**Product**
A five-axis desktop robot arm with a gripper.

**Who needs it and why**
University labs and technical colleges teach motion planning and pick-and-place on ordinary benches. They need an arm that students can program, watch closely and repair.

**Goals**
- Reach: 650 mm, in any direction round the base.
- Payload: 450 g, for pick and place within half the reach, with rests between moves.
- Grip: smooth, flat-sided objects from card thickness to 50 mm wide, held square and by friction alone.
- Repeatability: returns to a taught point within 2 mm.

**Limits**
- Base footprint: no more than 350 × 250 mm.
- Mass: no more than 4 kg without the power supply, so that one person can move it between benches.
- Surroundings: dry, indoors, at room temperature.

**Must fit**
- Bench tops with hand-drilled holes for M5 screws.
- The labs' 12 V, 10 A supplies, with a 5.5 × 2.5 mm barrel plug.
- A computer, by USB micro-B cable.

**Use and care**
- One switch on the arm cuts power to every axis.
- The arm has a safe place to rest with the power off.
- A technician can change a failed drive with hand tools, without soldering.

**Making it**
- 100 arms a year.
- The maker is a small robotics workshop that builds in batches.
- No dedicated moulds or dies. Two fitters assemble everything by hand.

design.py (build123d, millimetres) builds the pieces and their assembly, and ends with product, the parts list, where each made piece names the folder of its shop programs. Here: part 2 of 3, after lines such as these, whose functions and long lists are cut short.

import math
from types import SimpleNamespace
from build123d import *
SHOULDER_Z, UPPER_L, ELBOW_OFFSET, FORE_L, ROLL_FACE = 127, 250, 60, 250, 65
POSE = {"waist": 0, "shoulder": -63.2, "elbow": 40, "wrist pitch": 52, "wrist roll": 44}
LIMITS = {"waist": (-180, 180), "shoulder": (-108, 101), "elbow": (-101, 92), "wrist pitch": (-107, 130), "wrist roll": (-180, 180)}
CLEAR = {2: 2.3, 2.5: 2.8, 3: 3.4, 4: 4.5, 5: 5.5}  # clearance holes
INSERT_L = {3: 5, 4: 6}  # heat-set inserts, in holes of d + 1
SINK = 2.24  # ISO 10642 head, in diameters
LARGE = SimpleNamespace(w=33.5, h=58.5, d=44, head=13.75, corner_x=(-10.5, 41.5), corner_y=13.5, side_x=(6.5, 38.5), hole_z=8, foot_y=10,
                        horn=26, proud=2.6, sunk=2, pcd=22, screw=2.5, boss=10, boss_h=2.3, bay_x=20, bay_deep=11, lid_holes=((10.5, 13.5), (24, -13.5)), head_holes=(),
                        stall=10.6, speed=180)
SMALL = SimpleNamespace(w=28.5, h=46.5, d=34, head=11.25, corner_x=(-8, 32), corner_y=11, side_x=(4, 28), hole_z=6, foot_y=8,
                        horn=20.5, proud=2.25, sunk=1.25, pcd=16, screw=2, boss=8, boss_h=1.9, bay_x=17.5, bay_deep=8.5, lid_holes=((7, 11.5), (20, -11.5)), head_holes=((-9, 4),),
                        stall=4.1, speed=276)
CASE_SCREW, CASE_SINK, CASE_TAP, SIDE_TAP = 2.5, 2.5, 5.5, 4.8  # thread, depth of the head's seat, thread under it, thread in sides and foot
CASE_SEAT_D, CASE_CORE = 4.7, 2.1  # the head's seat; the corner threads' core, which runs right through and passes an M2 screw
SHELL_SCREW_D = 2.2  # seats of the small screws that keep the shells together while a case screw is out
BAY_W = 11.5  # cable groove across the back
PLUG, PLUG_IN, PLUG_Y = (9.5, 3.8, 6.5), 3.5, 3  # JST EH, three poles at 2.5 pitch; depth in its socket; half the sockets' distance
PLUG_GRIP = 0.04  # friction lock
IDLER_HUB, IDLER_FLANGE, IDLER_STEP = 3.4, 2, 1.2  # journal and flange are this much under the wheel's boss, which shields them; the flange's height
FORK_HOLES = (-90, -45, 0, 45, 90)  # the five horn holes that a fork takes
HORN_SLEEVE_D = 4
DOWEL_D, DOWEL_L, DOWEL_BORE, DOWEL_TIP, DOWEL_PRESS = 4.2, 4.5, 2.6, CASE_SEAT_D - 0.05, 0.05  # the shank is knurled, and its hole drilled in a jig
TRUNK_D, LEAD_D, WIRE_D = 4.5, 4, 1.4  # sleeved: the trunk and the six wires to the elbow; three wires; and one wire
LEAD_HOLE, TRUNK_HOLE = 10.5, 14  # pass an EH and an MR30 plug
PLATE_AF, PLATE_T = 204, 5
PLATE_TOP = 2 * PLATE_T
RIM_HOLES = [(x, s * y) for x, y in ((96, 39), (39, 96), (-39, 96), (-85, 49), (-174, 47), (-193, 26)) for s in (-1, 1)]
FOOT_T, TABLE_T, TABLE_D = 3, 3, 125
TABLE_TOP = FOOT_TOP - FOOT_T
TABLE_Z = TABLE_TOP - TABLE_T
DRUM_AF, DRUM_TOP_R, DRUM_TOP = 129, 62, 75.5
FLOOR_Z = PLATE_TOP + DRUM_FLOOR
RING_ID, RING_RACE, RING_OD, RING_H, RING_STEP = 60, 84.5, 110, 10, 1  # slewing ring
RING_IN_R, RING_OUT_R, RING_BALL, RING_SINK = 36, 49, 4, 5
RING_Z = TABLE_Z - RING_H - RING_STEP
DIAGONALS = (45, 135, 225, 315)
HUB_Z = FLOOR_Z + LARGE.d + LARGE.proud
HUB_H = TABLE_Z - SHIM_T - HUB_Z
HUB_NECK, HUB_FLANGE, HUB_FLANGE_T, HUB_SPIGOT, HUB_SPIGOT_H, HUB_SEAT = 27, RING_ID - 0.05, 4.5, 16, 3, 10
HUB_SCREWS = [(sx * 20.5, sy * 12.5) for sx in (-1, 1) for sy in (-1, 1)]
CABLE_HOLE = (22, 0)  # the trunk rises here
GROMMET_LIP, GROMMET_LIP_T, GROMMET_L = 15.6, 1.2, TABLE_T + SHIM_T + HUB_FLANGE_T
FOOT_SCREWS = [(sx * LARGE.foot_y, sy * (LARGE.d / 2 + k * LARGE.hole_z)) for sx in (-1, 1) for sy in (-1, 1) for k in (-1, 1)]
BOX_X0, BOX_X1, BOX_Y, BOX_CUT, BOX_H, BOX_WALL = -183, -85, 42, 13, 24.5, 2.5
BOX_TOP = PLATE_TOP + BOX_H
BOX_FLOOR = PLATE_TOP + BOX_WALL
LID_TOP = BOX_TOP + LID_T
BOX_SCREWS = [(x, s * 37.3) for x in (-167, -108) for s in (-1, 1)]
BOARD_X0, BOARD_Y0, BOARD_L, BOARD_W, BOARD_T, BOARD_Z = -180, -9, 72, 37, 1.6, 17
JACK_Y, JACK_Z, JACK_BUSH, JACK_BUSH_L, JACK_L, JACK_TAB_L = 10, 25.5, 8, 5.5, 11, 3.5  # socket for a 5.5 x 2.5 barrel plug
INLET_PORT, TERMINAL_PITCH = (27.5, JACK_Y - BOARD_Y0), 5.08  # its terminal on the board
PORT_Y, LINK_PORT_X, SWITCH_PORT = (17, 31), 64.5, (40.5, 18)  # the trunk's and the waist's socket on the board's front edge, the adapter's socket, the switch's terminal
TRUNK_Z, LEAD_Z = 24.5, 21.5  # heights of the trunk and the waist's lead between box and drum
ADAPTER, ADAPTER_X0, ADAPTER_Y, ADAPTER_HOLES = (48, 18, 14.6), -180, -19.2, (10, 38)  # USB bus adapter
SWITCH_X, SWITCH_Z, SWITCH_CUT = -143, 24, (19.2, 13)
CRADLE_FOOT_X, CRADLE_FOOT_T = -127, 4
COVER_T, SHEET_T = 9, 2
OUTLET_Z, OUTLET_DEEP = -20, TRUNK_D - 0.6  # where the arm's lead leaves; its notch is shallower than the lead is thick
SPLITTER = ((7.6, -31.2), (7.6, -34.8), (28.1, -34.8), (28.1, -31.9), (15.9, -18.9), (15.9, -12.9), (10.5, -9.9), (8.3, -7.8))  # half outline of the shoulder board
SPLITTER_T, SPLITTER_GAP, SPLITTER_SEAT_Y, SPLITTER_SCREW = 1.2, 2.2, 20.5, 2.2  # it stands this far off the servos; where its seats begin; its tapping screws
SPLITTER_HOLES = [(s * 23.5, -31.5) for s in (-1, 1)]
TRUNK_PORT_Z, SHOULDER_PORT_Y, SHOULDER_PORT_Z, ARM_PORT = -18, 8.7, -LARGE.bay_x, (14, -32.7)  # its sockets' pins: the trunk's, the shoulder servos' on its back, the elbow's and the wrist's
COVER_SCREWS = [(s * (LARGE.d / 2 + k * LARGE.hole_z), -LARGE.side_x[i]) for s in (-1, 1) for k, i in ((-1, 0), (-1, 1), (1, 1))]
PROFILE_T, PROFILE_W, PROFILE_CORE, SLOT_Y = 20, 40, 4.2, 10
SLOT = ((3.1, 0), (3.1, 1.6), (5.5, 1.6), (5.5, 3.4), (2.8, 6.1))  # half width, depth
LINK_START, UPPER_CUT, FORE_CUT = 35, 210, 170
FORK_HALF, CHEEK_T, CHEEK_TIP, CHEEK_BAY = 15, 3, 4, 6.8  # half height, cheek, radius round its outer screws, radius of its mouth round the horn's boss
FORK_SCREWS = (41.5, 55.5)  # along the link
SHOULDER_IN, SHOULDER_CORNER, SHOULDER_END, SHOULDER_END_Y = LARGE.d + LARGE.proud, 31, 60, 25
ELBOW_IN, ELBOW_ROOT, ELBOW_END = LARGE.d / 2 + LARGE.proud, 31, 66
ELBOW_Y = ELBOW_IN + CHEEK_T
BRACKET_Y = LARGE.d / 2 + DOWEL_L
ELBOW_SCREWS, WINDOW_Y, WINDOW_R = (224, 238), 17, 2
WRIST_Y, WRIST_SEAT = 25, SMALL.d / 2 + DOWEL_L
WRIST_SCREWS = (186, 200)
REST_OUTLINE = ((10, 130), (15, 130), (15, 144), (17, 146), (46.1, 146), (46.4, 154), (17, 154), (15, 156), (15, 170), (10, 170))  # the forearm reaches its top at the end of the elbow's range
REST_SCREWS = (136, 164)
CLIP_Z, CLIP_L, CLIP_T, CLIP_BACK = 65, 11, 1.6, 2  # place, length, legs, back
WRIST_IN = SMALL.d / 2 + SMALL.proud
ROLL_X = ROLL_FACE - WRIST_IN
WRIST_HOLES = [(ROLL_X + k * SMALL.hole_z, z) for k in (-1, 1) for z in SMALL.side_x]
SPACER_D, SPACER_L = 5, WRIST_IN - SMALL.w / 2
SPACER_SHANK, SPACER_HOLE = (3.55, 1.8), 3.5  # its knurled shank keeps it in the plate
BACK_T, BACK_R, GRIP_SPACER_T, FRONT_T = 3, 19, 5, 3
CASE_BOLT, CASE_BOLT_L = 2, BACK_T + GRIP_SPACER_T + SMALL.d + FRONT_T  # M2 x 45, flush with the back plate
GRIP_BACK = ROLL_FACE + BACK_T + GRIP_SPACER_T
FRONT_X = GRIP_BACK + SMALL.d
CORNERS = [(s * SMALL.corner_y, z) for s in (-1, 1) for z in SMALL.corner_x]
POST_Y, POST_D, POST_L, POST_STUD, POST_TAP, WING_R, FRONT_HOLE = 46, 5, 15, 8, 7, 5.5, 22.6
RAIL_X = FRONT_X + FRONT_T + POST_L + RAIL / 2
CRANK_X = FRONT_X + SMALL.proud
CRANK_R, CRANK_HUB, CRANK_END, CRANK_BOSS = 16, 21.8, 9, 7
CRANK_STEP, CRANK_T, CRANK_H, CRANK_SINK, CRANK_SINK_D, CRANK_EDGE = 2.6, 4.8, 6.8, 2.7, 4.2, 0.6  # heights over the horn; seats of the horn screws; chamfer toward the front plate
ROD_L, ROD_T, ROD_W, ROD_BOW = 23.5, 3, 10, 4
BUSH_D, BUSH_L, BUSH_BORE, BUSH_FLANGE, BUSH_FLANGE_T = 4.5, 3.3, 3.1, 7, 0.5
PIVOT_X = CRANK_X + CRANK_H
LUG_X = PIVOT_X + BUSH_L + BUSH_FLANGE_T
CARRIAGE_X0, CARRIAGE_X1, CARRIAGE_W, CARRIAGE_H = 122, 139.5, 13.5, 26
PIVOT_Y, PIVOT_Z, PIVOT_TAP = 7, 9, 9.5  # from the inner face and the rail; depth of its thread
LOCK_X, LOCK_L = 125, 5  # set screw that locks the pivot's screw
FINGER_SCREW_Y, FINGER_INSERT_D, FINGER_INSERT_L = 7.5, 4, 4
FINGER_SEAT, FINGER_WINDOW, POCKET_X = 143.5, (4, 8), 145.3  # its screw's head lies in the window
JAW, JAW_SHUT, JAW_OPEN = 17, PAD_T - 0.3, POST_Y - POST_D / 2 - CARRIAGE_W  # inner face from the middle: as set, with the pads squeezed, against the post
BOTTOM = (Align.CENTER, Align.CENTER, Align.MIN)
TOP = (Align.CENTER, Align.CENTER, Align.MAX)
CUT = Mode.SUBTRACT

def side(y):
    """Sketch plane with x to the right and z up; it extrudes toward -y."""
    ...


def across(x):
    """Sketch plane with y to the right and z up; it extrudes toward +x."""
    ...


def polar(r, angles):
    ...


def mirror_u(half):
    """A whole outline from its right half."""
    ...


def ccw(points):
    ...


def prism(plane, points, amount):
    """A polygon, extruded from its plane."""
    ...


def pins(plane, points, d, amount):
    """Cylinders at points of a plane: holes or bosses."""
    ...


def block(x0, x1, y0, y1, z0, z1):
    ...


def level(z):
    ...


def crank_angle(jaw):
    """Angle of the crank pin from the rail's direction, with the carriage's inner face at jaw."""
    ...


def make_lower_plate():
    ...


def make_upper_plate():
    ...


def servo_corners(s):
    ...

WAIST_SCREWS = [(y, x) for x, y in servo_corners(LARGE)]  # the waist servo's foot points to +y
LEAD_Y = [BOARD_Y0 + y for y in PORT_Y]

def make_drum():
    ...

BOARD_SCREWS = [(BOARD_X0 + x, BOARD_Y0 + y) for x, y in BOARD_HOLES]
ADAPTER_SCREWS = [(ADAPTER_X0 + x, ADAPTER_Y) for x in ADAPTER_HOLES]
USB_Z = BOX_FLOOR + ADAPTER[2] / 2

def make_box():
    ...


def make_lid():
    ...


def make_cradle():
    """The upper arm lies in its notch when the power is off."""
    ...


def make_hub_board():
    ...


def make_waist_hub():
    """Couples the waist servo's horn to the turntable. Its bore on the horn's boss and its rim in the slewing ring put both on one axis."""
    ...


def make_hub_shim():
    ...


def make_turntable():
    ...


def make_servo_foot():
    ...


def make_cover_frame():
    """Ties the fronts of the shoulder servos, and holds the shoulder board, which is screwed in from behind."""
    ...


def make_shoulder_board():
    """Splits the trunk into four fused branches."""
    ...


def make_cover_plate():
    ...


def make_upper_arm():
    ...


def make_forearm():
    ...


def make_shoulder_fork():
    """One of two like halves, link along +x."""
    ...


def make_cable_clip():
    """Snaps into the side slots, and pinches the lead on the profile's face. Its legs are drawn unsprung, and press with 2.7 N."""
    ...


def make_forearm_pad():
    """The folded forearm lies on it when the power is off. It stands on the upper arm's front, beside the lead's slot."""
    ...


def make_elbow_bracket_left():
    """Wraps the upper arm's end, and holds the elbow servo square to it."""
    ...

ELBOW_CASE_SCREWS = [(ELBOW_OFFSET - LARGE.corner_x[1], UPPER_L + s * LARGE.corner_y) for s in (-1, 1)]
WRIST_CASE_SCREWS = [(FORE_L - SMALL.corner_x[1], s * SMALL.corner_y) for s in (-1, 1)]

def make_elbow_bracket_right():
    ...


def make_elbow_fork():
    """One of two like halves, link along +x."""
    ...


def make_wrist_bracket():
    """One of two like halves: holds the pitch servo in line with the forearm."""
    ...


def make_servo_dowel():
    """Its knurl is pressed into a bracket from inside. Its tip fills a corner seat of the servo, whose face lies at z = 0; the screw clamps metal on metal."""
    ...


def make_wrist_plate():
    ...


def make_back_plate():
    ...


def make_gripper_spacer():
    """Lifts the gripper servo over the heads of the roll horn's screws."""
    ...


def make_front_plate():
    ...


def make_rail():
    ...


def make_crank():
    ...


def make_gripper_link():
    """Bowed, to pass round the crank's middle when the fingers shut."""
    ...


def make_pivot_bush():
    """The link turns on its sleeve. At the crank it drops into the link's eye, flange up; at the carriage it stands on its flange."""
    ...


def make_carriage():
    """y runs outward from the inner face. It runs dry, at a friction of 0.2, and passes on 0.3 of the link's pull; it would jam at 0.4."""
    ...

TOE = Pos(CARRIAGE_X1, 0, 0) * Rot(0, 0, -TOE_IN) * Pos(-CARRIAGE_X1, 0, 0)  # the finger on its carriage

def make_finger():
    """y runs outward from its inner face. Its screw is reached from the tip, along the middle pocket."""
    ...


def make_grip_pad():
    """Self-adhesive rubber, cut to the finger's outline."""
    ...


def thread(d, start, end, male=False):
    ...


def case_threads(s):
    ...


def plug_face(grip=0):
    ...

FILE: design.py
def servo_case(s):
    face = s.d / 2
    with BuildPart() as case:
        with BuildSketch() as outline:
            with Locations((s.h / 2 - s.head, 0)):
                Rectangle(s.h, s.w)
            chamfer(outline.vertices(), 1.8)
        extrude(amount=face, both=True)
        chamfer(case.edges().group_by(Axis.Z)[0] + case.edges().group_by(Axis.Z)[-1], 0.5)
        with BuildSketch(level(face / 2), level(-face / 2 - 0.6)):  # seams between the three shells
            add(outline.sketch)
            add(offset(outline.sketch, -0.3, kind=Kind.INTERSECTION, mode=Mode.PRIVATE), mode=CUT)
        extrude(amount=0.3, mode=CUT)
        for j in (-1, 1):
            add(pins(level(j * face), [(0, 0)], s.horn + 0.6, -j * (s.sunk + 0.2 * (j > 0))), mode=CUT)
            add(pins(level(j * face), servo_corners(s), CASE_SEAT_D, -j * CASE_SINK), mode=CUT)
        add(pins(level(face), [(0, 0)], s.boss + 0.04, -s.sunk - 6.2), mode=CUT)  # output bearing
        add(block(s.bay_x - BAY_W / 2, s.bay_x + BAY_W / 2, -s.w, s.w, -face, s.bay_deep - face), mode=CUT)
        with BuildSketch(level(s.bay_deep - face)):  # two equal bus sockets
            with Locations((s.bay_x, -PLUG_Y), (s.bay_x, PLUG_Y)):
                add(plug_face())
        extrude(amount=PLUG_IN, mode=CUT)
        for hole in case_threads(s):
            way = Vector(hole["to"]) - Vector(hole["from"])
            add(pins(Plane(hole["from"], z_dir=way), [(0, 0)], hole["d"], way.length), mode=CUT)
        add(pins(level(-face), servo_corners(s), CASE_CORE, s.d), mode=CUT)
        add(pins(level(face), s.lid_holes, SHELL_SCREW_D, -2), mode=CUT)
        if s.head_holes:
            add(pins(across(-s.head), s.head_holes, SHELL_SCREW_D, 2), mode=CUT)
    return case.part


def horn_threads(s, j=1):
    return [thread(s.screw, (x, y, j * (s.d / 2 + s.proud)), (x, y, j * (s.d / 2 - s.sunk + 0.2 * (j < 0)))) for x, y in polar(s.pcd / 2, range(0, 360, 45))]


def servo_horn(s):
    face = s.d / 2
    with BuildPart() as horn:
        add(pins(level(face - s.sunk), [(0, 0)], s.horn, s.sunk + s.proud))
        add(pins(level(face - s.sunk - 6), [(0, 0)], s.boss, 6 + s.sunk + s.proud + s.boss_h))
        chamfer([e for e in horn.edges().filter_by(GeomType.CIRCLE) if e.arc_center.Z > face + s.proud + 1 or e.arc_center.Z > face and e.radius > s.boss], 0.3)
        add(pins(level(face - s.sunk), polar(s.pcd / 2, range(0, 360, 45)), s.screw, s.sunk + s.proud), mode=CUT)
        with BuildSketch(level(face + s.proud + s.boss_h)):  # the centre screw's head
            Circle(3.1)
            Circle(2.7, mode=CUT)
            RegularPolygon(1.2, 6)
        extrude(amount=-1.2, mode=CUT)
    return horn.part


def idler_wheel(s):
    out = -s.d / 2 - s.proud
    with BuildPart() as wheel:
        add(pins(level(out), [(0, 0)], s.horn, s.proud + s.sunk - 0.2))
        add(pins(level(out), [(0, 0)], s.boss, -s.boss_h))
        chamfer([e for e in wheel.edges().filter_by(GeomType.CIRCLE) if e.arc_center.Z < out - 1 or e.arc_center.Z < out + 1 and e.radius > s.boss], 0.3)
        add(pins(level(out), [(0, 0)], s.boss - IDLER_HUB + 0.04, 10), mode=CUT)
        add(pins(level(out - s.boss_h), [(0, 0)], s.boss - IDLER_FLANGE + 0.3, s.boss_h + IDLER_STEP + 0.05), mode=CUT)
        add(pins(level(out), polar(s.pcd / 2, range(0, 360, 45)), s.screw, 10), mode=CUT)
    return wheel.part


def idler_hub(s):
    out = -s.d / 2 - s.proud
    with BuildPart() as hub:
        add(pins(level(out), [(0, 0)], s.boss - IDLER_HUB, s.proud + s.sunk))
        add(pins(level(out), [(0, 0)], s.boss - IDLER_FLANGE, IDLER_STEP))
        add(pins(level(out), [(0, 0)], 3.2, 10), mode=CUT)
    return hub.part


def make_bus_plug():
    with BuildPart() as plug:
        extrude(plug_face(PLUG_GRIP), -PLUG[2])
        with Locations((0, 0, -PLUG[2])), GridLocations(2.5, 1, 3, 1):
            Box(1.7, 2, 3, mode=CUT)
    return plug.part


def make_outer_ring():
    with BuildPart() as ring:
        with BuildSketch(Plane.XZ) as section:
            with Locations((RING_RACE / 2 + 0.25, 0)):
                Rectangle((RING_OD - RING_RACE) / 2 - 0.25, RING_H, align=Align.MIN)
            chamfer(section.vertices().group_by(Axis.X)[-1], 0.5)
            with Locations((RING_RACE / 2, (RING_H + RING_STEP) / 2)):
                Circle(RING_BALL / 2 + 0.02, mode=CUT)
        revolve(axis=Axis.Z)
        with Locations(level(RING_H)), Locations(*polar(RING_OUT_R, DIAGONALS)):
            CounterBoreHole(CLEAR[4] / 2, 3.75, RING_SINK)
    return ring.part


def make_inner_ring():
    with BuildPart() as ring:
        with BuildSketch(Plane.XZ) as section:
            with Locations((RING_ID / 2, RING_STEP)):
                Rectangle((RING_RACE - RING_ID) / 2 - 0.25, RING_H, align=Align.MIN)
            chamfer(section.vertices().group_by(Axis.X)[0], 0.5)
            with Locations((RING_RACE / 2, (RING_H + RING_STEP) / 2)):
                Circle(RING_BALL / 2)  # the row of balls
        revolve(axis=Axis.Z)
        add(pins(Plane.XY, polar(RING_IN_R, DIAGONALS), 5, 2 * RING_H), mode=CUT)
    return ring.part


def make_bus_adapter():
    length, _, height = ADAPTER
    with BuildPart() as adapter:
        Box(*ADAPTER, align=(Align.MIN, Align.CENTER, Align.MIN))
        chamfer(adapter.edges().filter_by(Axis.X), 1)
        add(block(0, 5, -3.75, 3.75, height / 2 - 1.25, height / 2 + 1.25), mode=CUT)  # micro-B socket
        add(block(length - PLUG_IN, length, -PLUG[0] / 2, PLUG[0] / 2, (height - PLUG[1]) / 2, (height + PLUG[1]) / 2), mode=CUT)
        add(block(length - PLUG_IN, length, -1.5, 1.5, height / 2, (height + PLUG[1]) / 2 + 0.6), mode=CUT)
        add(pins(Plane.XY, [(x, 0) for x in ADAPTER_HOLES], 2.5, 5), mode=CUT)
    return adapter.part


SWITCH_TABS, SWITCH_DEPTH, SWITCH_TAB_L = (0, 7), 12.5, 7.5


def make_switch_housing():
    length, width = SWITCH_CUT
    with BuildPart() as housing:
        Box(21, 15, 2, align=BOTTOM)
        fillet(housing.edges().filter_by(Axis.Z), 1)
        Box(length - 0.3, width - 0.3, SWITCH_DEPTH, align=TOP)
        for s in (-1, 1):  # snap wedges
            add(prism(side(2.8), [(s * (length / 2 - 0.2), -BOX_WALL), (s * (length / 2 + 0.5), -BOX_WALL - 0.05), (s * (length / 2 - 0.2), -8)], 5.6))
        with Locations((0, 0, -4.6)):
            Box(length - 2.3, width - 1.7, 10, align=BOTTOM, mode=CUT)
        add(pins(side(width / 2 - 0.4), [(0, 1)], 1.3, width - 0.8), mode=CUT)
        with Locations(*[(x, 0, -SWITCH_DEPTH) for x in SWITCH_TABS]):
            Box(0.8, 4.8, SWITCH_TAB_L, align=TOP)
    return housing.part


def make_switch_rocker():
    r, width = SWITCH_CUT[0] / 2 - 1.3, SWITCH_CUT[1]
    with BuildPart() as rocker:
        with BuildSketch(side(0)):
            with Locations((0, 1)):
                Circle(r)
                Polygon(*ccw([(0, 1.3), (r, 2.8), (r, -2), (-r, -2), (-r, 2.8)]), align=None, rotation=-10, mode=Mode.INTERSECT)
        extrude(amount=width / 2 - 1, both=True)
        add(pins(side(width / 2 - 0.45), [(0, 1)], 1.2, width - 0.9))
    return rocker.part


def make_barrel_socket():
    """Its shoulder lies on z = 0, and the plug comes from +z."""
    with BuildPart() as jack:
        Cylinder(5.5, JACK_L, align=TOP)
        Cylinder(JACK_BUSH / 2, JACK_BUSH_L, align=BOTTOM)
        with BuildSketch(level(JACK_BUSH_L)):
            Circle(5.7 / 2)
            Circle(2.5 / 2, mode=CUT)
        extrude(amount=-10, mode=CUT)
        with Locations((0, 0, -JACK_L)), GridLocations(TERMINAL_PITCH, 1, 2, 1):
            Box(0.6, 2.5, JACK_TAB_L, align=TOP)
    return jack.part


def make_grommet():
    with BuildPart() as grommet:
        Cylinder(TRUNK_HOLE / 2, GROMMET_L, align=TOP)
        with Locations((0, 0, 0), (0, 0, -GROMMET_L - GROMMET_LIP_T)):
            Cylinder(GROMMET_LIP / 2, GROMMET_LIP_T, align=BOTTOM)
        Hole(TRUNK_D / 2)
        add(pins(level(-TABLE_T - 1), [(0, 0)], 2.2 * TRUNK_D, -GROMMET_L), mode=CUT)  # room for the lead's bend
    return grommet.part


def make_slot_nut():
    """For slot 6; its shoulders lie on z = 0 and the slot runs along x. A sprung ball presses on the slot's floor, so it stays where it is set."""
    with BuildPart() as nut:
        add(prism(across(-4.9), mirror_u([(2.9, 1.3), (2.9, 0), (5, 0), (5, -1.9), (2.9, -4)]), 9.8))
        Hole(2.5)
        with Locations((3.7, 0, SLOT[1][1] - SLOT[-1][1] + 1)):
            Sphere(1)
    return nut.part


def make_wrist_spacer():
    """It stands on the servo at z = 0."""
    with BuildPart() as spacer:
        Cylinder(SPACER_D / 2, SPACER_L, align=BOTTOM)
        Cylinder(SPACER_SHANK[0] / 2, SPACER_L + SPACER_SHANK[1], align=BOTTOM)
        Hole(2.7 / 2)
    return spacer.part


def make_post():
    """Its stud is screwed into the rail, and its tapped end lies at z = 0."""
    with BuildPart() as post:
        Cylinder(POST_D / 2, POST_L, align=BOTTOM)
        Cylinder(1.5, POST_L + POST_STUD, align=BOTTOM)
        Cylinder(1.5, POST_TAP, align=BOTTOM, mode=CUT)
    return post.part


THUMB_L = 12


def make_thumb_screw():
    with BuildPart() as screw:
        with Locations((0, 0, 4.5)):
            Cylinder(5.75, 5, align=BOTTOM)
        chamfer(screw.edges().filter_by(GeomType.CIRCLE), 0.5)
        with Locations((0, 0, 7)), PolarLocations(5.75, 24):
            Box(0.6, 0.6, 5, rotation=(0, 0, 45), mode=CUT)  # knurl
        Cylinder(2.75, 4.5, align=BOTTOM)
        Cylinder(3.75, 1.5, align=BOTTOM)
        Cylinder(1.5, THUMB_L, align=TOP)
    return screw.part


def make_case_bolt():
    """Takes the place of a case screw, and passes through the core of the gripper servo's M2.5 corner thread."""
    with BuildPart() as bolt:
        Cylinder(1.9, 1.3, align=BOTTOM)
        chamfer(bolt.edges().sort_by(Axis.Z)[-1], 0.3)
        Cylinder(CASE_BOLT / 2, CASE_BOLT_L, align=TOP)
        with Locations((0, 0, 1.3)):
            Box(5, 0.5, 0.6, align=TOP, mode=CUT)
    return bolt.part


def sleeve(outside, bore, length):
    with BuildPart() as tube:
        Cylinder(outside / 2, length, align=BOTTOM)
        Hole(bore / 2)
    return tube.part


def make_insert(d, length):
    with BuildPart() as insert:
        Cylinder((d + 1) / 2, length, align=TOP)
        Hole(d / 2)
    return insert.part


def make_nut(d, flats, height):
    with BuildPart() as nut:
        with BuildSketch():
            RegularPolygon(flats / 2, 6, major_radius=False)
            Circle(d / 2, mode=CUT)
        extrude(amount=height)
    return nut.part


CAP_HEAD = {2: (3.8, 2, 1.5), 2.5: (4.5, 2.5, 2), 3: (5.5, 3, 2.5), 4: (7, 4, 3)}  # diameter, height, key
BUTTON_HEAD = {2.5: (4.7, 1.4, 1.5), 3: (5.7, 1.65, 2), 5: (9.5, 2.75, 3)}
SUNK_KEY = {2.5: 1.5, 3: 2}


def make_screw(standard, d, length):
    with BuildPart() as screw:
        with BuildSketch(Plane.XZ):
            with BuildLine():
                shank = [(0, -length), (0.38 * d, -length), (d / 2, 0.12 * d - length)]
                if standard == "ISO4762":
                    head, top, key = CAP_HEAD[d]
                    Polyline(*shank, (d / 2, 0), (head / 2, 0), (head / 2, 0.9 * top), (head / 2 - 0.1 * top, top), (0, top), close=True)
                elif standard == "ISO7380":
                    head, top, key = BUTTON_HEAD[d]
                    Polyline((0.22 * head, top), (0, top), *shank, (d / 2, 0), (head / 2, 0), (head / 2, 0.15 * top))
                    RadiusArc((0.22 * head, top), (head / 2, 0.15 * top), 0.6 * head)
                elif standard == "ISO4026":
                    top, key = 0, d / 2
                    Polyline(*shank, (d / 2, 0), (0, 0), close=True)
                else:
                    top, key = 0, SUNK_KEY[d]
                    Polyline(*shank, (d / 2, (1 - SINK) * d / 2), (SINK * d / 2, 0), (0, 0), close=True)
            make_face()
        revolve(axis=Axis.Z)
        with BuildSketch(level(top)):
            RegularPolygon(key / 2, 6, major_radius=False)
        extrude(amount=-0.4 * d, mode=CUT)
    return screw.part


def make_tapping_screw():
    with BuildPart() as screw:
        Cylinder(2.1, 1.8, align=BOTTOM)
        fillet(screw.edges().sort_by(Axis.Z)[-1], 0.8)
        Cylinder(SPLITTER_SCREW / 2, 4.7, align=TOP)
        with Locations((0, 0, -4.7)):
            Cone(0.2, SPLITTER_SCREW / 2, 1.8, align=TOP)
        with Locations((0, 0, 1.8)), PolarLocations(0, 2, angular_range=180):
            Box(2, 0.5, 1, align=TOP, mode=CUT)
    return screw.part


BASE = Location()
TURRET = Pos(0, 0, SHOULDER_Z)
UPPER = TURRET * Rot(0, POSE["shoulder"], 0)
ALONG_UPPER = UPPER * Rot(0, -90, 0)  # x along the link, z to its back
FORE = UPPER * Pos(ELBOW_OFFSET, 0, UPPER_L) * Rot(0, POSE["elbow"], 0)
WRIST = FORE * Pos(FORE_L, 0, 0) * Rot(0, POSE["wrist pitch"], 0)
HAND = WRIST * Rot(POSE["wrist roll"], 0, 0)
CRANK = HAND * Rot(-crank_angle(JAW), 0, 0)
FLIP = Rot(180, 0, 0)
SIDES = (Location(), FLIP)  # the left half, and the right one turned about x
X, Y, Z = Vector(1, 0, 0), Vector(0, 1, 0), Vector(0, 0, 1)


def at(frame, origin, z, x=None):
    """A place in a frame: origin, and where the piece's z and x point."""
    return frame * Plane(origin, x_dir=x, z_dir=z).location


def point(frame, *p):
    return [round(v, 3) for v in (frame * Pos(*p)).position]


def way(frame, v):
    return [round(c, 5) for c in (frame * Pos(v)).position - frame.position]


if __name__ == "__main__":
    waist_at = at(BASE, (0, 0, FLOOR_Z + LARGE.d / 2), Z, Y)
    shoulder_at = [at(TURRET, (0, s * LARGE.d / 2, 0), s * Y, -Z) for s in (1, -1)]
    elbow_at = at(UPPER, (ELBOW_OFFSET, 0, UPPER_L), -Y, -X)
    pitch_at = at(FORE, (FORE_L, 0, 0), -Y, -X)
    roll_at = at(WRIST, (ROLL_X, 0, 0), X, Z)
    grip_at = at(HAND, (GRIP_BACK + SMALL.d / 2, 0, 0), X, Z)
    elbow_out, pitch_out = at(FORE, (0, 0, 0), -Y, X), at(WRIST, (0, 0, 0), -Y, X)
    adapter_at = Pos(ADAPTER_X0, ADAPTER_Y, BOX_FLOOR)
    jack_at = at(BASE, (BOX_X0 + BOX_WALL, JACK_Y, JACK_Z), -X, Y)
    switch_at = at(BASE, (SWITCH_X, BOX_Y, SWITCH_Z), Y, X)
    cover_at = at(TURRET, (LARGE.w / 2, 0, 0), X, Y)
    jaws = [HAND * half * Pos(0, JAW, 0) for half in SIDES]
    pin_y, pin_z = polar(CRANK_R, [-crank_angle(JAW)])[0]
    link_way = Vector(0, JAW + PIVOT_Y - pin_y, -PIVOT_Z - pin_z)
    crank_pins = [at(HAND * half, (PIVOT_X + BUSH_L, pin_y, pin_z), X) for half in SIDES]
    jaw_pins = [at(jaw, (PIVOT_X + BUSH_L, PIVOT_Y, -PIVOT_Z), X) for jaw in jaws]

    def case_screws(place, s, rows=slice(None)):
        return [place * Pos(x, y, s.d / 2 - CASE_SINK) for x, y in servo_corners(s)[rows]]

    def plugs(place, s, ports=(-1, 1)):
        return [place * Pos(s.bay_x, k * PLUG_Y, s.bay_deep - s.d / 2 + PLUG_IN) for k in ports]

    def fork_screws(frame, s, y):
        return [at(frame * half, (x, y, z), Y) for half in SIDES for x, z in polar(s.pcd / 2, FORK_HOLES)]

    def side_screws(frame, along, y):
        return [at(frame * half, (x, y, 0), Y, X) for half in SIDES for x in along]

    def shoulder_screws(z):
        return [at(ALONG_UPPER * half, (x, y, z), Z, X) for half in SIDES for x in FORK_SCREWS for y in (-SLOT_Y, SLOT_Y)]

    def under(points, z):
        return [at(BASE, (x, y, z), -Z) for x, y in points]

    def over(points, z):
        return [Pos(x, y, z) for x, y in points]

    SCREWS = {
        "Plate screw": ("ISO10642", 3, 10), "Drum screw": ("ISO4762", 4, 10), "Box screw": ("ISO4762", 3, 10), "Board screw": ("ISO4762", 3, 6),
        "Adapter screw": ("ISO10642", 2.5, 6), "Waist servo screw": ("ISO10642", 2.5, 12), "Case screw": ("ISO4762", 2.5, 5), "Hub screw": ("ISO4762", 2.5, 14),
        "Ring screw": ("ISO4762", 4, 10), "Foot screw": ("ISO10642", 2.5, 10), "Turntable screw": ("ISO7380", 5, 10), "Hub flange screw": ("ISO7380", 3, 8),
        "Cover screw": ("ISO7380", 2.5, 14), "Large horn screw": ("ISO4762", 2.5, 6), "Shoulder link screw": ("ISO7380", 5, 10), "Elbow link screw": ("ISO7380", 5, 12),
        "Wrist link screw": ("ISO7380", 5, 10), "Pad screw": ("ISO7380", 5, 10), "Bracket screw": ("ISO4762", 2.5, 12), "Idler screw": ("ISO7380", 3, 8), "Small horn screw": ("ISO4762", 2, 5),
        "Roll servo screw": ("ISO4762", 2.5, 10), "Roll horn screw": ("ISO4762", 2, 6), "Post screw": ("ISO7380", 3, 8),
        "Crank pivot screw": ("ISO7380", 3, 8), "Jaw pivot screw": ("ISO7380", 3, 12), "Lock screw": ("ISO4026", 3, LOCK_L), "Finger screw": ("ISO7380", 3, 8)}
    screw = {name: make_screw(*size) for name, size in SCREWS.items()}
    large_case, large_horn, small_case, small_horn = servo_case(LARGE), servo_horn(LARGE), servo_case(SMALL), servo_horn(SMALL)
    insert, plug, slot_nut, thumb_screw = {d: make_insert(d, length) for d, length in INSERT_L.items()}, make_bus_plug(), make_slot_nut(), make_thumb_screw()
    shoulder_fork, elbow_fork, wrist_bracket, wrist_plate = make_shoulder_fork(), make_elbow_fork(), make_wrist_bracket(), make_wrist_plate()
    carriage, finger, link, bush = make_carriage(), make_finger(), make_gripper_link(), make_pivot_bush()
    spacer, post, case_bolt, grommet, dowel = make_wrist_spacer(), make_post(), make_case_bolt(), make_grommet(), make_servo_dowel()
    horn_sleeve, finger_insert, pad, tapping_screw = sleeve(HORN_SLEEVE_D, CLEAR[2.5], CHEEK_T), make_insert(3, FINGER_INSERT_L), make_grip_pad(), make_tapping_screw()
    elbow_dowels = [at(UPPER, (x, s * LARGE.d / 2, z), s * Y) for s in (1, -1) for x, z in ELBOW_CASE_SCREWS]
    wrist_dowels = [at(FORE * half, (x, SMALL.d / 2, z), Y) for half in SIDES for x, z in WRIST_CASE_SCREWS]
    ring_holes, nut_y = polar(RING_OUT_R, DIAGONALS), PROFILE_W / 2 - SLOT[1][1]

    assembly = Compound(children=[
        Pos() * make_lower_plate(),  # Lower plate-1
        Pos(0, 0, PLATE_T) * make_upper_plate(),  # Upper plate-1
        *[p * insert[3] for p in under(RIM_HOLES, PLATE_T)],  # Plate insert
        *[p * screw["Plate screw"] for p in under(RIM_HOLES, 0)],  # Plate screw
        Pos() * make_drum(),  # Drum-1
        *[p * insert[4] for p in under(ring_holes, PLATE_TOP) + over(ring_holes, RING_Z)],  # Drum insert
        *[p * screw["Drum screw"] for p in under(ring_holes, PLATE_T)],  # Drum screw
        Pos() * make_box(),  # Box-1
        *[p * insert[3] for p in under(BOX_SCREWS, PLATE_TOP) + over(BOX_SCREWS, BOX_TOP) + over(BOARD_SCREWS, BOARD_Z)],  # Box insert
        *[p * screw["Box screw"] for p in under(BOX_SCREWS, PLATE_T)],  # Box screw
        Pos(BOARD_X0, BOARD_Y0, BOARD_Z) * make_hub_board(),  # Hub board-1
        *[p * screw["Board screw"] for p in over(BOARD_SCREWS, BOARD_Z + BOARD_T)],  # Board screw
        adapter_at * make_bus_adapter(),  # Bus adapter-1
        *[p * screw["Adapter screw"] for p in under(ADAPTER_SCREWS, PLATE_TOP)],  # Adapter screw
        jack_at * make_barrel_socket(),  # Barrel socket-1
        jack_at * Pos(0, 0, BOX_WALL) * make_nut(JACK_BUSH, 11, 2),  # Socket nut-1
        switch_at * make_switch_housing(),  # Power switch-1
        switch_at * make_switch_rocker(),  # Switch rocker-1
        Pos(0, 0, BOX_TOP) * make_lid(),  # Lid-1
        Pos() * make_cradle(),  # Cradle-1
        *[p * thumb_screw for p in over(BOX_SCREWS[:2], LID_TOP) + over(BOX_SCREWS[2:], LID_TOP + CRADLE_FOOT_T)],  # Thumb screw
        *[p * large_case for p in (waist_at, *shoulder_at, elbow_at)],  # Large servo
        *[p * large_horn for p in (waist_at, *(at(UPPER, (0, s * LARGE.d / 2, 0), s * Y, Z) for s in (1, -1)), elbow_out)],  # Large horn
        *[p * small_case for p in (pitch_at, roll_at)],  # Small servo
        *[p * small_horn for p in (pitch_out, at(HAND, (ROLL_X, 0, 0), X, Z))],  # Small horn
        grip_at * small_case,  # Gripper servo-1
        at(CRANK, (GRIP_BACK + SMALL.d / 2, 0, 0), X, Y) * small_horn,  # Gripper horn-1
        *[p * screw["Case screw"] for p in [q for place in (waist_at, *shoulder_at) for q in case_screws(place, LARGE)] + case_screws(elbow_at, LARGE, slice(2)) + case_screws(pitch_at, SMALL, slice(2)) + case_screws(roll_at, SMALL)],  # Case screw
        *[p * plug for p in plugs(waist_at, LARGE, [1]) + plugs(shoulder_at[0], LARGE, [1]) + plugs(shoulder_at[1], LARGE, [-1]) + plugs(elbow_at, LARGE, [-1]) + plugs(pitch_at, SMALL) + plugs(roll_at, SMALL) + plugs(grip_at, SMALL, [1])],  # Bus plug
        at(adapter_at, (ADAPTER[0] - PLUG_IN, 0, ADAPTER[2] / 2), -X, -Y) * plug,  # Bus plug
        *[p * screw["Waist servo screw"] for p in under(WAIST_SCREWS, PLATE_TOP)],  # Waist servo screw
        Pos(0, 0, HUB_Z) * make_waist_hub(),  # Waist hub-1
        *[p * screw["Hub screw"] for p in over(polar(LARGE.pcd / 2, DIAGONALS), HUB_Z + HUB_SEAT)],  # Hub screw
        Pos(0, 0, HUB_Z + HUB_H) * make_hub_shim(),  # Hub shim-1
        Pos(0, 0, RING_Z) * make_outer_ring(),  # Outer ring-1
        Pos(0, 0, RING_Z) * make_inner_ring(),  # Inner ring-1
        *[p * screw["Ring screw"] for p in over(ring_holes, RING_Z + RING_H - RING_SINK)],  # Ring screw
        Pos(0, 0, TABLE_Z) * make_turntable(),  # Turntable-1
        Pos(0, 0, TABLE_TOP) * make_servo_foot(),  # Servo foot-1
        *[p * screw["Foot screw"] for p in under(FOOT_SCREWS, TABLE_Z)],  # Foot screw
        *[p * screw["Turntable screw"] for p in over(polar(RING_IN_R, DIAGONALS), TABLE_TOP)],  # Turntable screw
        *[p * screw["Hub flange screw"] for p in over(HUB_SCREWS, TABLE_TOP)],  # Hub flange screw
        *[p * grommet for p in (Pos(*CABLE_HOLE, TABLE_TOP), at(BASE, (-DRUM_AF / 2, LEAD_Y[0], TRUNK_Z), -X))],  # Grommet
        cover_at * make_cover_frame(),  # Cover frame-1
        cover_at * Pos(0, 0, SPLITTER_GAP) * make_shoulder_board(),  # Shoulder board-1
        *[at(cover_at, (y, z, SPLITTER_GAP), -Z) * tapping_screw for y, z in SPLITTER_HOLES],  # Shoulder board screw
        cover_at * Pos(0, 0, COVER_T) * make_cover_plate(),  # Cover plate-1
        *[at(TURRET, (LARGE.w / 2 + COVER_T + SHEET_T, y, z), X) * screw["Cover screw"] for y, z in COVER_SCREWS],  # Cover screw
        *[ALONG_UPPER * half * shoulder_fork for half in SIDES],  # Shoulder fork
        *[p * horn_sleeve for p in fork_screws(ALONG_UPPER, LARGE, SHOULDER_IN) + fork_screws(FORE, LARGE, ELBOW_IN)],  # Horn sleeve
        *[p * screw["Large horn screw"] for p in fork_screws(ALONG_UPPER, LARGE, SHOULDER_IN + CHEEK_T) + fork_screws(FORE, LARGE, ELBOW_Y)],  # Large horn screw
        UPPER * Pos(0, 0, LINK_START) * make_upper_arm(),  # Upper arm-1
        *[p * screw["Shoulder link screw"] for p in shoulder_screws(FORK_HALF)],  # Shoulder link screw
        *[p * slot_nut for p in shoulder_screws(PROFILE_T / 2 - SLOT[1][1]) + side_screws(ALONG_UPPER, ELBOW_SCREWS, nut_y) + side_screws(FORE, FORK_SCREWS, nut_y) + side_screws(FORE, WRIST_SCREWS, nut_y)],  # Slot nut
        UPPER * Pos(0, 0, CLIP_Z) * make_cable_clip(),  # Cable clip-1
        UPPER * make_forearm_pad(),  # Forearm pad-1
        *[at(UPPER, (REST_OUTLINE[1][0], -SLOT_Y, z), X, Z) * screw["Pad screw"] for z in REST_SCREWS],  # Pad screw
        *[at(UPPER, (PROFILE_T / 2 - SLOT[1][1], -SLOT_Y, z), X, Z) * slot_nut for z in REST_SCREWS],  # Slot nut
        UPPER * make_elbow_bracket_left(),  # Left elbow bracket-1
        UPPER * make_elbow_bracket_right(),  # Right elbow bracket-1
        *[p * screw["Elbow link screw"] for p in side_screws(ALONG_UPPER, ELBOW_SCREWS, BRACKET_Y) + side_screws(FORE, FORK_SCREWS, ELBOW_Y)],  # Elbow link screw
        *[p * dowel for p in elbow_dowels + wrist_dowels],  # Servo dowel
        *[p * Pos(0, 0, DOWEL_L) * screw["Bracket screw"] for p in elbow_dowels + wrist_dowels],  # Bracket screw
        elbow_at * idler_hub(LARGE),  # Large idler hub-1
        elbow_out * idler_wheel(LARGE),  # Large idler-1
        pitch_at * idler_hub(SMALL),  # Small idler hub-1
        pitch_out * idler_wheel(SMALL),  # Small idler-1
        *[at(p, (0, 0, -s.d / 2 - s.proud), -Z) * screw["Idler screw"] for p, s in ((elbow_at, LARGE), (pitch_at, SMALL))],  # Idler screw
        *[FORE * half * elbow_fork for half in SIDES],  # Elbow fork
        at(FORE, (LINK_START, 0, 0), X, -Z) * make_forearm(),  # Forearm-1
        *[FORE * half * wrist_bracket for half in SIDES],  # Wrist bracket
        *[p * screw["Wrist link screw"] for p in side_screws(FORE, WRIST_SCREWS, WRIST_Y)],  # Wrist link screw

        *[at(WRIST, (0, y, 0), -Y, X) * wrist_plate for y in (WRIST_IN + SHEET_T, -WRIST_IN)],  # Wrist plate
        *[p * screw["Small horn screw"] for p in fork_screws(WRIST, SMALL, WRIST_IN + SHEET_T)],  # Small horn screw
        *[at(WRIST, (x, s * SMALL.w / 2, z), s * Y) * spacer for s in (1, -1) for x, z in WRIST_HOLES],  # Wrist spacer
        *[at(WRIST, (x, s * (WRIST_IN + SHEET_T), z), s * Y) * screw["Roll servo screw"] for s in (1, -1) for x, z in WRIST_HOLES],  # Roll servo screw
        at(HAND, (ROLL_FACE, 0, 0), X, Y) * make_back_plate(),  # Back plate-1
        *[at(HAND, (ROLL_FACE + BACK_T, y, z), X) * screw["Roll horn screw"] for y, z in polar(SMALL.pcd / 2, (0, 90, 180, 270))],  # Roll horn screw
        at(HAND, (ROLL_FACE + BACK_T, 0, 0), X, Y) * make_gripper_spacer(),  # Gripper spacer-1
        at(HAND, (FRONT_X, 0, 0), X, Y) * make_front_plate(),  # Front plate-1
        *[at(HAND, (FRONT_X + FRONT_T, y, z), X) * case_bolt for y, z in CORNERS],  # Case bolt
        *[at(HAND * half, (FRONT_X + FRONT_T, POST_Y, 0), X) * post for half in SIDES],  # Post
        *[at(HAND * half, (FRONT_X, POST_Y, 0), -X) * screw["Post screw"] for half in SIDES],  # Post screw
        at(HAND, (RAIL_X, 0, 0), Y, X) * make_rail(),  # Rail-1
        at(CRANK, (CRANK_X, 0, 0), X, Y) * make_crank(),  # Crank-1
        *[at(CRANK, (CRANK_X + CRANK_T - CRANK_SINK, y, z), X) * screw["Small horn screw"] for y, z in polar(SMALL.pcd / 2, DIAGONALS)],  # Small horn screw
        *[at(HAND * half, (PIVOT_X + (BUSH_L - ROD_T) / 2, pin_y, pin_z), X, link_way) * link for half in SIDES],  # Gripper link
        *[p * bush for p in crank_pins + jaw_pins],  # Pivot bush
        *[p * Pos(0, 0, BUSH_FLANGE_T) * screw["Crank pivot screw"] for p in crank_pins],  # Crank pivot screw
        *[at(p, (0, 0, -BUSH_L), -Z) * screw["Jaw pivot screw"] for p in jaw_pins],  # Jaw pivot screw
        *[jaw * carriage for jaw in jaws],  # Carriage
        *[at(jaw, (LOCK_X, PIVOT_Y + 3 / 2 + LOCK_L, -PIVOT_Z), Y) * screw["Lock screw"] for jaw in jaws],  # Lock screw
        *[at(jaw, (CARRIAGE_X1, FINGER_SCREW_Y, 0), X) * finger_insert for jaw in jaws],  # Finger insert
        *[jaw * TOE * finger for jaw in jaws],  # Finger
        *[jaw * TOE * side(0).location * pad for jaw in jaws],  # Grip pad
        *[at(jaw, (FINGER_SEAT, FINGER_SCREW_Y, 0), X) * screw["Finger screw"] for jaw in jaws],  # Finger screw
    ])

    def c(name, *numbers):
        """Names of copies: c("Post", 1, 2), or a run of them: c("Slot nut", range(1, 9))."""
        return [f"{name}-{k}" for n in numbers or [1] for k in (n if isinstance(n, range) else [n])]

    def run(name, first, last):
        return c(name, range(first, last + 1))

    def made(name, material, finish, **more):
        return {name: {"folder": name.lower().replace(" ", "_"), "material": material, "finish": finish, **more}}

    def unit(bought, material, finish, grams, threads=()):
        return {"bought": bought, "material": material, "finish": finish, "grams": grams, **({"threads": list(threads)} if threads else {})}

    def put(copies, frame=BASE, v=Z, travel=30):
        return {"put": copies, "from": way(frame, v), "travel": travel}

    def group(name, *steps):
        return {"group": name, "steps": list(steps)}

    def hinge(name, on, moves, frame, axis):
        return {"name": name, "type": "hinge", "on": on, "moves": moves, "at": point(frame, 0, 0, 0), "axis": way(frame, axis), "range": [round(v - POSE[name], 1) for v in LIMITS[name]]}

    def drive(joint, by, s, count=1):
        return {"joint": joint, "by": by, "rated": round(count * s.stall / 5, 2), "peak": count * s.stall, "speed": s.speed, "brake": False}  # rated: a fifth of stall

    def jaw_steps(k):
        jaw = jaws[k - 1]
        return group(f"jaw {k}", {"put": c("Carriage", k)}, put(c("Finger insert", k), jaw, X, 10),
                     put(c("Pivot bush", 2 + k), jaw, -X, 10), put(c("Gripper link", k), jaw, -X, 10), put(c("Jaw pivot screw", k), jaw, -X, 15), put(c("Lock screw", k), jaw, Y, 15))

    def finger_steps(k):
        jaw = jaws[k - 1]
        return [group(f"finger {k}", {"put": c("Finger", k)}, put(c("Grip pad", k), jaw, -Y, 10)), put([f"@finger {k}"], jaw, X, 10),
                {"put": c("Finger screw", k), "path": [way(jaw, 14 * X), way(jaw, 15 * Y)]}]

    def fitted(name, k, parts, frame, v):
        """A printed or cut piece, with the sleeves, dowels or spacers that are pressed into it on the bench."""
        return group(f"{name.lower()} {k}", {"put": c(name, k)}, put(parts, frame, v, 12))

    PRINT, SHEET, BLACK = "#1c1c1e plastic", "aluminium 5052-H32", "#222224 anodised"
    LARGE_NAME = "bus servo XM540-W270, 12 V, 10.6 N m stall, 4.4 A, coreless motor, metal spur gears 272.5:1, 12-bit absolute encoder"
    SMALL_NAME = "bus servo XM430-W350, 12 V, 4.1 N m stall, 2.3 A, coreless motor, metal spur gears 353.5:1, 12-bit absolute encoder"
    RING_NAME = "four-point ball slewing ring bearing 60 x 110 x 11, aluminium rings, steel balls"
    SWITCH_NAME = "rectangular rocker switch 21 x 15, cut-out 19.2 x 13, 1-pole, 10 A"
    BRIGHT = ("Case screw", "Cover screw", "Lock screw", "Crank pivot screw", "Jaw pivot screw")
    shut, wide = crank_angle(JAW) - crank_angle(JAW_SHUT), crank_angle(JAW) - crank_angle(JAW_OPEN)

    def bent(body, frame, d, *corners):
        """A lead's way on one body: straight runs through the corners, joined by bends of a little over three diameters."""
        corners = [Vector(p) for p in corners]
        ways = [(b - a).normalized() for a, b in zip(corners, corners[1:])]
        stations = [(corners[0], ways[0])]
        for p, a, b in zip(corners[1:], ways, ways[1:]):
            radius, half = 3.1 * d, math.radians(a.get_angle(b)) / 2
            for q, v in ((p - a * radius * math.tan(half), a), (p + (b - a).normalized() * radius * (1 / math.cos(half) - 1), (a + b).normalized()), (p + b * radius * math.tan(half), b)):
                if (q - stations[-1][0]).length > 1:
                    stations.append((q, v))
        if (corners[-1] - stations[-1][0]).length > 1:
            stations.append((corners[-1], ways[-1]))
        return [[body, point(frame, *q), way(frame, v)] for q, v in stations]

    def via(body, frame, p, v):
        return [[body, point(frame, *p), way(frame, Vector(v).normalized())]]

    def cable(d, *parts):
        return {"d": d, "finish": "#202022 plastic", "through": [station for part in parts for station in part]}

    board_end, bay_z, slot_x, coil_z, wires = BOARD_X0 + BOARD_L, SHOULDER_Z - LARGE.bay_x, PROFILE_T / 2 - 3.3, HUB_Z, (-1, 0, 1)
    elbow_bay, pitch_bay, slack_x, (rise_x, rise_y) = ELBOW_OFFSET - LARGE.bay_x, FORE_L - SMALL.bay_x, 26, CABLE_HOLE
    port_x, outlet_x = LARGE.w / 2 + SPLITTER_GAP + SPLITTER_T + 2.2, LARGE.w / 2 + COVER_T - OUTLET_DEEP / 2
    # Supply: one rail, 12 V 10 A, from an outside brick through the stop button's lead, the barrel socket, the 10 A fuse and the rocker switch, which cuts every drive.
    # The bus adapter takes 5 V from the computer's USB and gives the half-duplex data line. There are no brakes or fans.
    # Each servo holds its own bridge, controller and absolute encoder, and takes ground, 12 V and data by a JST EH plug of 3 A.
    # The trunk (2 x 1 mm2 and data, MR30 plugs of 15 A) runs from hub J3 through the waist to shoulder board J1, under the cover plate.
    # Five branches of 0.35 mm2 have a 3 A fuse each. The current limits stored in the servos keep each under that:
    #   hub J2 - waist                      2.7 A (6.5 N m)
    #   shoulder J2 - left shoulder         2.7 A (6.5 N m)
    #   shoulder J3 - right shoulder        2.7 A (6.5 N m)
    #   shoulder J4 - elbow                 2.7 A (6.5 N m)
    #   shoulder J5 - pitch - roll - grip   1.3 + 0.6 + 0.9 = 2.8 A (2.3, 1.1 and 1.6 N m); it shares the elbow's sleeve, and passes through that servo's groove
    # The rail gives 5.8 A to hold the payload at full reach, 8.4 A to speed it up on all axes at once, and 7.9 A with every servo blocked
    # at its limit, since a blocked bridge is on for 0.6 of the time at most.
    # Each pad presses with 15 N at the gripper's limit and 8 N at its rating: at a friction of 0.8 they hold 24 and 12 N, and the payload weighs 4.4.
    # Free length of each loop, and what the end of its range takes: waist 215 and 175, shoulder 140 and 107, elbow 108 and 99, pitch 128 and 92, roll 160 and 117.
    cables = [
        cable(LEAD_D, bent("base", BASE, LEAD_D, (board_end, LEAD_Y[1], LEAD_Z), (-40, LEAD_Y[1], LEAD_Z), (-PLUG_Y, LARGE.bay_x, FLOOR_Z + 6))),
        cable(TRUNK_D, bent("base", BASE, TRUNK_D, (board_end + 6, LEAD_Y[0], LEAD_Z), (-76, LEAD_Y[0], TRUNK_Z), (-30, LEAD_Y[0], TRUNK_Z), (-30, -24, TRUNK_Z), (-30, -24, coil_z), (-36, 6, coil_z)),
              via("base", BASE, (0, 37, coil_z), X),
              bent("turret", BASE, TRUNK_D, (rise_x, 16, coil_z), (rise_x, rise_y, coil_z), (rise_x, rise_y, SHOULDER_Z + SPLITTER[0][1]))),
        *[cable(WIRE_D, bent("turret", BASE, WIRE_D, *((x, s * y, bay_z + 2.5 * k) for x, y in ((12, SHOULDER_PORT_Y), (7.6, SHOULDER_PORT_Y), (4.2, 1), (-PLUG_Y, 1), (-PLUG_Y, 8))))) for s in (-1, 1) for k in wires],
        *[cable(WIRE_D, bent("turret", TURRET, WIRE_D, (port_x, ARM_PORT[0] + 2.5 * k, -26), (port_x, ARM_PORT[0] + 2.5 * k, OUTLET_Z - 1.4 * k), (outlet_x - 0.7, 22, OUTLET_Z - 1.4 * k))) for k in wires],
        *[cable(WIRE_D, bent("turret", TURRET, WIRE_D, (port_x, 2.5 * k - ARM_PORT[0], -26), (outlet_x + 1, 1.5 * k - 12.5, -14 - 1.5 * k), (outlet_x + 1, 5 - 0.6 * k, -14 - 1.5 * k),
                             (outlet_x + 1, 11 - 0.6 * k, OUTLET_Z - 1.4 * k), (outlet_x + 1, 22, OUTLET_Z - 1.4 * k))) for k in wires],
        cable(TRUNK_D, bent("turret", TURRET, TRUNK_D, (outlet_x, 17, OUTLET_Z), (outlet_x, 24, OUTLET_Z)),
              via("turret", BASE, (20, 48, 100), (-0.5, 0.85, -0.1)), via("turret", BASE, (0, 60, 106), (-0.8, 0.15, 0.55)), via("turret", BASE, (-7, 61, 133), (0.2, -0.1, 1)),
              via("upper arm", UPPER, (23, 54, 22), (0.4, -0.7, 0.6)),
              bent("upper arm", UPPER, TRUNK_D, (20, 38.5, 33), (9.5, 31, 40), (11.5, 22.5, 58.5), (12.2, 18, 64), (12.2, SLOT_Y, 82), (slot_x, SLOT_Y, 100), (slot_x, SLOT_Y, 222.3), (elbow_bay, 16.5, 222.3), (elbow_bay, 16.5, UPPER_L - PLUG_Y))),
        cable(LEAD_D, bent("upper arm", UPPER, LEAD_D, (elbow_bay, 16.5, UPPER_L - PLUG_Y), (elbow_bay, 16.5, UPPER_L + 12)),
              via("upper arm", UPPER, (elbow_bay + 1, 16, UPPER_L + 23), (1, 0, 3)),
              via("forearm", FORE, (27, 14, 29), (8, -5, -5)),
              bent("forearm", FORE, LEAD_D, (36, SLOT_Y, 21), (51.3, SLOT_Y, slot_x), (200, SLOT_Y, slot_x))),
        *[cable(WIRE_D, bent("forearm", FORE, WIRE_D, (199, 9.4, 5.9 + 1.2 * k), (209.5, 9.4, 5.4 + 1.1 * k), (209.5, 18.5, 5.2 + 1.3 * k), (pitch_bay + 2.5 * k, 17.9, 4.6 + 1.5 * k),
                             (pitch_bay + 2.5 * k, 11.5, PLUG_Y))) for k in wires],
        cable(LEAD_D, bent("forearm", FORE, LEAD_D, (pitch_bay - 3, 13.5, -PLUG_Y), (pitch_bay - 3, 13.5, 17), (263, 13.5, 17), (274, 13.5, 2.7)),
              bent("wrist", WRIST, LEAD_D, (slack_x, 14, 8), (slack_x, 14, -4.5), (slack_x, -11, -4.5), (slack_x, -11, 8))),
        *[cable(WIRE_D, bent("wrist", WRIST, WIRE_D, (slack_x, -11 + 0.8 * k, 7), (slack_x, -11 + 1.4 * k, SMALL.bay_x - 2.5 * k), (slack_x, PLUG_Y, SMALL.bay_x - 2.5 * k), (ROLL_X - 11.5, PLUG_Y, SMALL.bay_x - 2.5 * k))) for k in wires],
        *[cable(WIRE_D, bent("wrist", WRIST, WIRE_D, *((ROLL_X - 12.2, y, SMALL.bay_x + s * k) for y, s in ((-PLUG_Y, 2.5), (-16.7, 1.6))), (56.5 + 1.5 * k, -16.7, SMALL.bay_x + 1.6 * k),
                             *((x + i * k, y + j * k, -12.4) for x, i, y, j in ((56.5, 1.5, -15.4, 0), (56.5, 1.5, -5, 1.5), (38, 1.5, -5, 1.5), (38, 1.5, 8.5, -1.5), (61, -1.5, 8.5, -1.5), (61, -1.5, -15.4, 0))),
                             (61 - 1.5 * k, -18, -8)),
                bent("hand", HAND, WIRE_D, (ROLL_FACE + 3.5, -17, 17 + 1.5 * k), (GRIP_BACK + 4.8, -17, SMALL.bay_x + 1.6 * k), (GRIP_BACK + 4.8, -PLUG_Y, SMALL.bay_x + 2.5 * k))) for k in wires],
        *[cable(WIRE_D, bent("base", BASE, WIRE_D, (BOARD_X0 + LINK_PORT_X + 2.5 * k, BOARD_Y0, LEAD_Z - 1), (BOARD_X0 + LINK_PORT_X + 2.5 * k, ADAPTER_Y - 2.5 * k, USB_Z),
                             (ADAPTER_X0 + ADAPTER[0] + PLUG[2] - PLUG_IN, ADAPTER_Y - 2.5 * k, USB_Z))) for k in wires],
        *[cable(2.4, bent("base", BASE, 2.4, (SWITCH_X + tab, BOX_Y - SWITCH_DEPTH - SWITCH_TAB_L, SWITCH_Z), (BOARD_X0 + SWITCH_PORT[0] + s * TERMINAL_PITCH / 2, BOARD_Y0 + SWITCH_PORT[1] + 2, LEAD_Z)))
          for tab, s in zip(SWITCH_TABS, (-1, 1))],
        *[cable(2.4, bent("base", BASE, 2.4, (BOX_X0 + BOX_WALL + JACK_L + JACK_TAB_L, JACK_Y + s * TERMINAL_PITCH / 2, JACK_Z), (BOARD_X0 + INLET_PORT[0] - 2, JACK_Y + s * TERMINAL_PITCH / 2, LEAD_Z))) for s in (-1, 1)],
    ]

    product = {
        "name": "Desktop servo arm with gripper",
        "yearly": 100,
        "pieces": {
            **made("Lower plate", "ABS", PRINT), **made("Upper plate", "ABS", PRINT), **made("Drum", "ABS", PRINT), **made("Box", "ABS", PRINT),
            **made("Lid", "acrylic", "#2a2a2c plastic"), **made("Cradle", "ABS", PRINT), **made("Hub board", "FR4", "green plastic"),
            **made("Waist hub", "aluminium 6061-T6", "aluminium", threads=[thread(3, (x, y, HUB_H), (x, y, HUB_H - HUB_FLANGE_T)) for x, y in HUB_SCREWS]),
            **made("Hub shim", "stainless steel 304", "stainless steel"), **made("Turntable", SHEET, BLACK), **made("Servo foot", SHEET, BLACK), **made("Cover frame", "ABS", PRINT), **made("Cover plate", SHEET, BLACK),
            **made("Shoulder board", "FR4", "green plastic"), **made("Servo dowel", "brass C360", "brass"), **made("Grip pad", "rubber EPDM", "#2e2e31 plastic"),
            **made("Shoulder fork", "ABS", PRINT), **made("Upper arm", "aluminium 6063-T6", BLACK), **made("Cable clip", "ABS", PRINT, flexible=True), **made("Forearm pad", "ABS", PRINT),
            **made("Left elbow bracket", "ABS", PRINT), **made("Right elbow bracket", "ABS", PRINT), **made("Elbow fork", "ABS", PRINT),
            **made("Forearm", "aluminium 6063-T6", BLACK), **made("Wrist bracket", "ABS", PRINT), **made("Wrist plate", SHEET, BLACK),
            **made("Back plate", SHEET, BLACK), **made("Gripper spacer", "ABS", PRINT), **made("Front plate", SHEET, BLACK), **made("Rail", "aluminium 6063-T6", BLACK),
            **made("Crank", "aluminium 6061-T6", BLACK), **made("Gripper link", "acetal (POM)", PRINT), **made("Pivot bush", "brass C360", "brass"),
            **made("Carriage", "acetal (POM)", PRINT, threads=[thread(3, (LUG_X, PIVOT_Y, -PIVOT_Z), (LUG_X + PIVOT_TAP, PIVOT_Y, -PIVOT_Z)), thread(3, (LOCK_X, CARRIAGE_W, -PIVOT_Z), (LOCK_X, PIVOT_Y, -PIVOT_Z))]),
            **made("Finger", "ABS", "#2e2e31 plastic"),
            "Large servo": unit(LARGE_NAME, "aluminium", BLACK, 153, case_threads(LARGE)),
            "Large horn": unit(LARGE_NAME, "aluminium", "aluminium", 8, horn_threads(LARGE)),
            "Small servo": unit(SMALL_NAME, "aluminium", BLACK, 75, case_threads(SMALL)),
            "Small horn": unit(SMALL_NAME, "aluminium", "aluminium", 4, horn_threads(SMALL)),
            "Gripper servo": unit(SMALL_NAME, "aluminium", BLACK, 75, case_threads(SMALL)),
            "Gripper horn": unit(SMALL_NAME, "aluminium", "aluminium", 4, horn_threads(SMALL)),
            "Large idler hub": unit("idler bearing set HN13-I101", "steel", "steel", 1.1),
            "Large idler": unit("idler bearing set HN13-I101", "aluminium", "aluminium", 5, horn_threads(LARGE, -1)),
            "Small idler hub": unit("idler bearing set HN12-I101", "steel", "steel", 0.4),
            "Small idler": unit("idler bearing set HN12-I101", "aluminium", "aluminium", 2, horn_threads(SMALL, -1)),
            "Outer ring": unit(RING_NAME, "aluminium", "aluminium", 95),
            "Inner ring": unit(RING_NAME, "aluminium", "aluminium", 85, [thread(5, (x, y, RING_H + RING_STEP), (x, y, RING_STEP)) for x, y in polar(RING_IN_R, DIAGONALS)]),
            "Bus adapter": unit("USB to half-duplex servo bus adapter U2D2, 5 V from USB", "ABS", "dark grey plastic", 9, [thread(2.5, (x, 0, 0), (x, 0, 5)) for x in ADAPTER_HOLES]),
            "Bus plug": unit("keyed plug JST EHR-3, 2.5 pitch, crimped on its lead", "PA6", "white plastic", 0.3),
            "Power switch": unit(SWITCH_NAME, "pa66", "black plastic", 3), "Switch rocker": unit(SWITCH_NAME, "pa66", "black plastic", 1),
            "Slot nut": unit("T-slot nut with sprung ball for profile 20, slot 6, M5, steel", "mild steel", "zinc steel", 2, [thread(5, (0, 0, 1.3), (0, 0, -4))]),
            "Thumb screw": unit("knurled thumb screw M3 x 12, with collar, head 11.5 x 9.5", "mild steel", "blackened steel", 5, [thread(3, (0, 0, 0), (0, 0, -THUMB_L), True)]),
            "Barrel socket": unit("panel barrel socket 5.5 x 2.5, bush M8 x 0.75, 24 V 11 A", "brass", "stainless steel", 5, [thread(JACK_BUSH, (0, 0, 0), (0, 0, JACK_BUSH_L), True)]),
            "Socket nut": unit("panel nut M8 x 0.75, 11 across flats, nickel-plated brass", "brass", "stainless steel", 1, [thread(JACK_BUSH, (0, 0, 0), (0, 0, 2))]),
            "Grommet": unit("slit strain-relief grommet for a 14 hole in 8 of panel, grips a cable of 4.5", "rubber EPDM", "black rubber", 1),
            "Horn sleeve": unit("knurled heat-set compression limiter for M2.5, outside 4, bore 2.8, 3 long, brass", "brass", "brass", 0.2),
            "Wrist spacer": unit("press-in round spacer M2.5 x 5, bore 2.7, outside 5, knurled shank for a hole of 3.5, aluminium", "aluminium", BLACK, 0.2),
            "Post": unit("aluminium round standoff M3 x 15, male and female, outside 5", "aluminium", BLACK, 0.8,
                         [thread(3, (0, 0, 0), (0, 0, POST_TAP)), thread(3, (0, 0, POST_L), (0, 0, POST_L + POST_STUD), True)]),
            "Case bolt": unit(f"slotted cheese head screw DIN 84 M{CASE_BOLT} x {CASE_BOLT_L}, stainless", "stainless steel 304", "stainless steel", 1.1, [thread(CASE_BOLT, (0, 0, 10 - CASE_BOLT_L), (0, 0, -CASE_BOLT_L), True)]),
            "Shoulder board screw": {"bought": f"TAPPING {SPLITTER_SCREW}x6.5"},
            "Finger insert": {"bought": f"INSERT M3x{FINGER_INSERT_L}"},
            **{name: {"bought": f"INSERT M{d}x{INSERT_L[d]}"} for name, d in (("Plate insert", 3), ("Drum insert", 4), ("Box insert", 3))},
            **{name: {"bought": f"{standard} M{d}x{length}", "finish": "stainless steel" if name in BRIGHT else "blackened steel"} for name, (standard, d, length) in SCREWS.items()},
        },
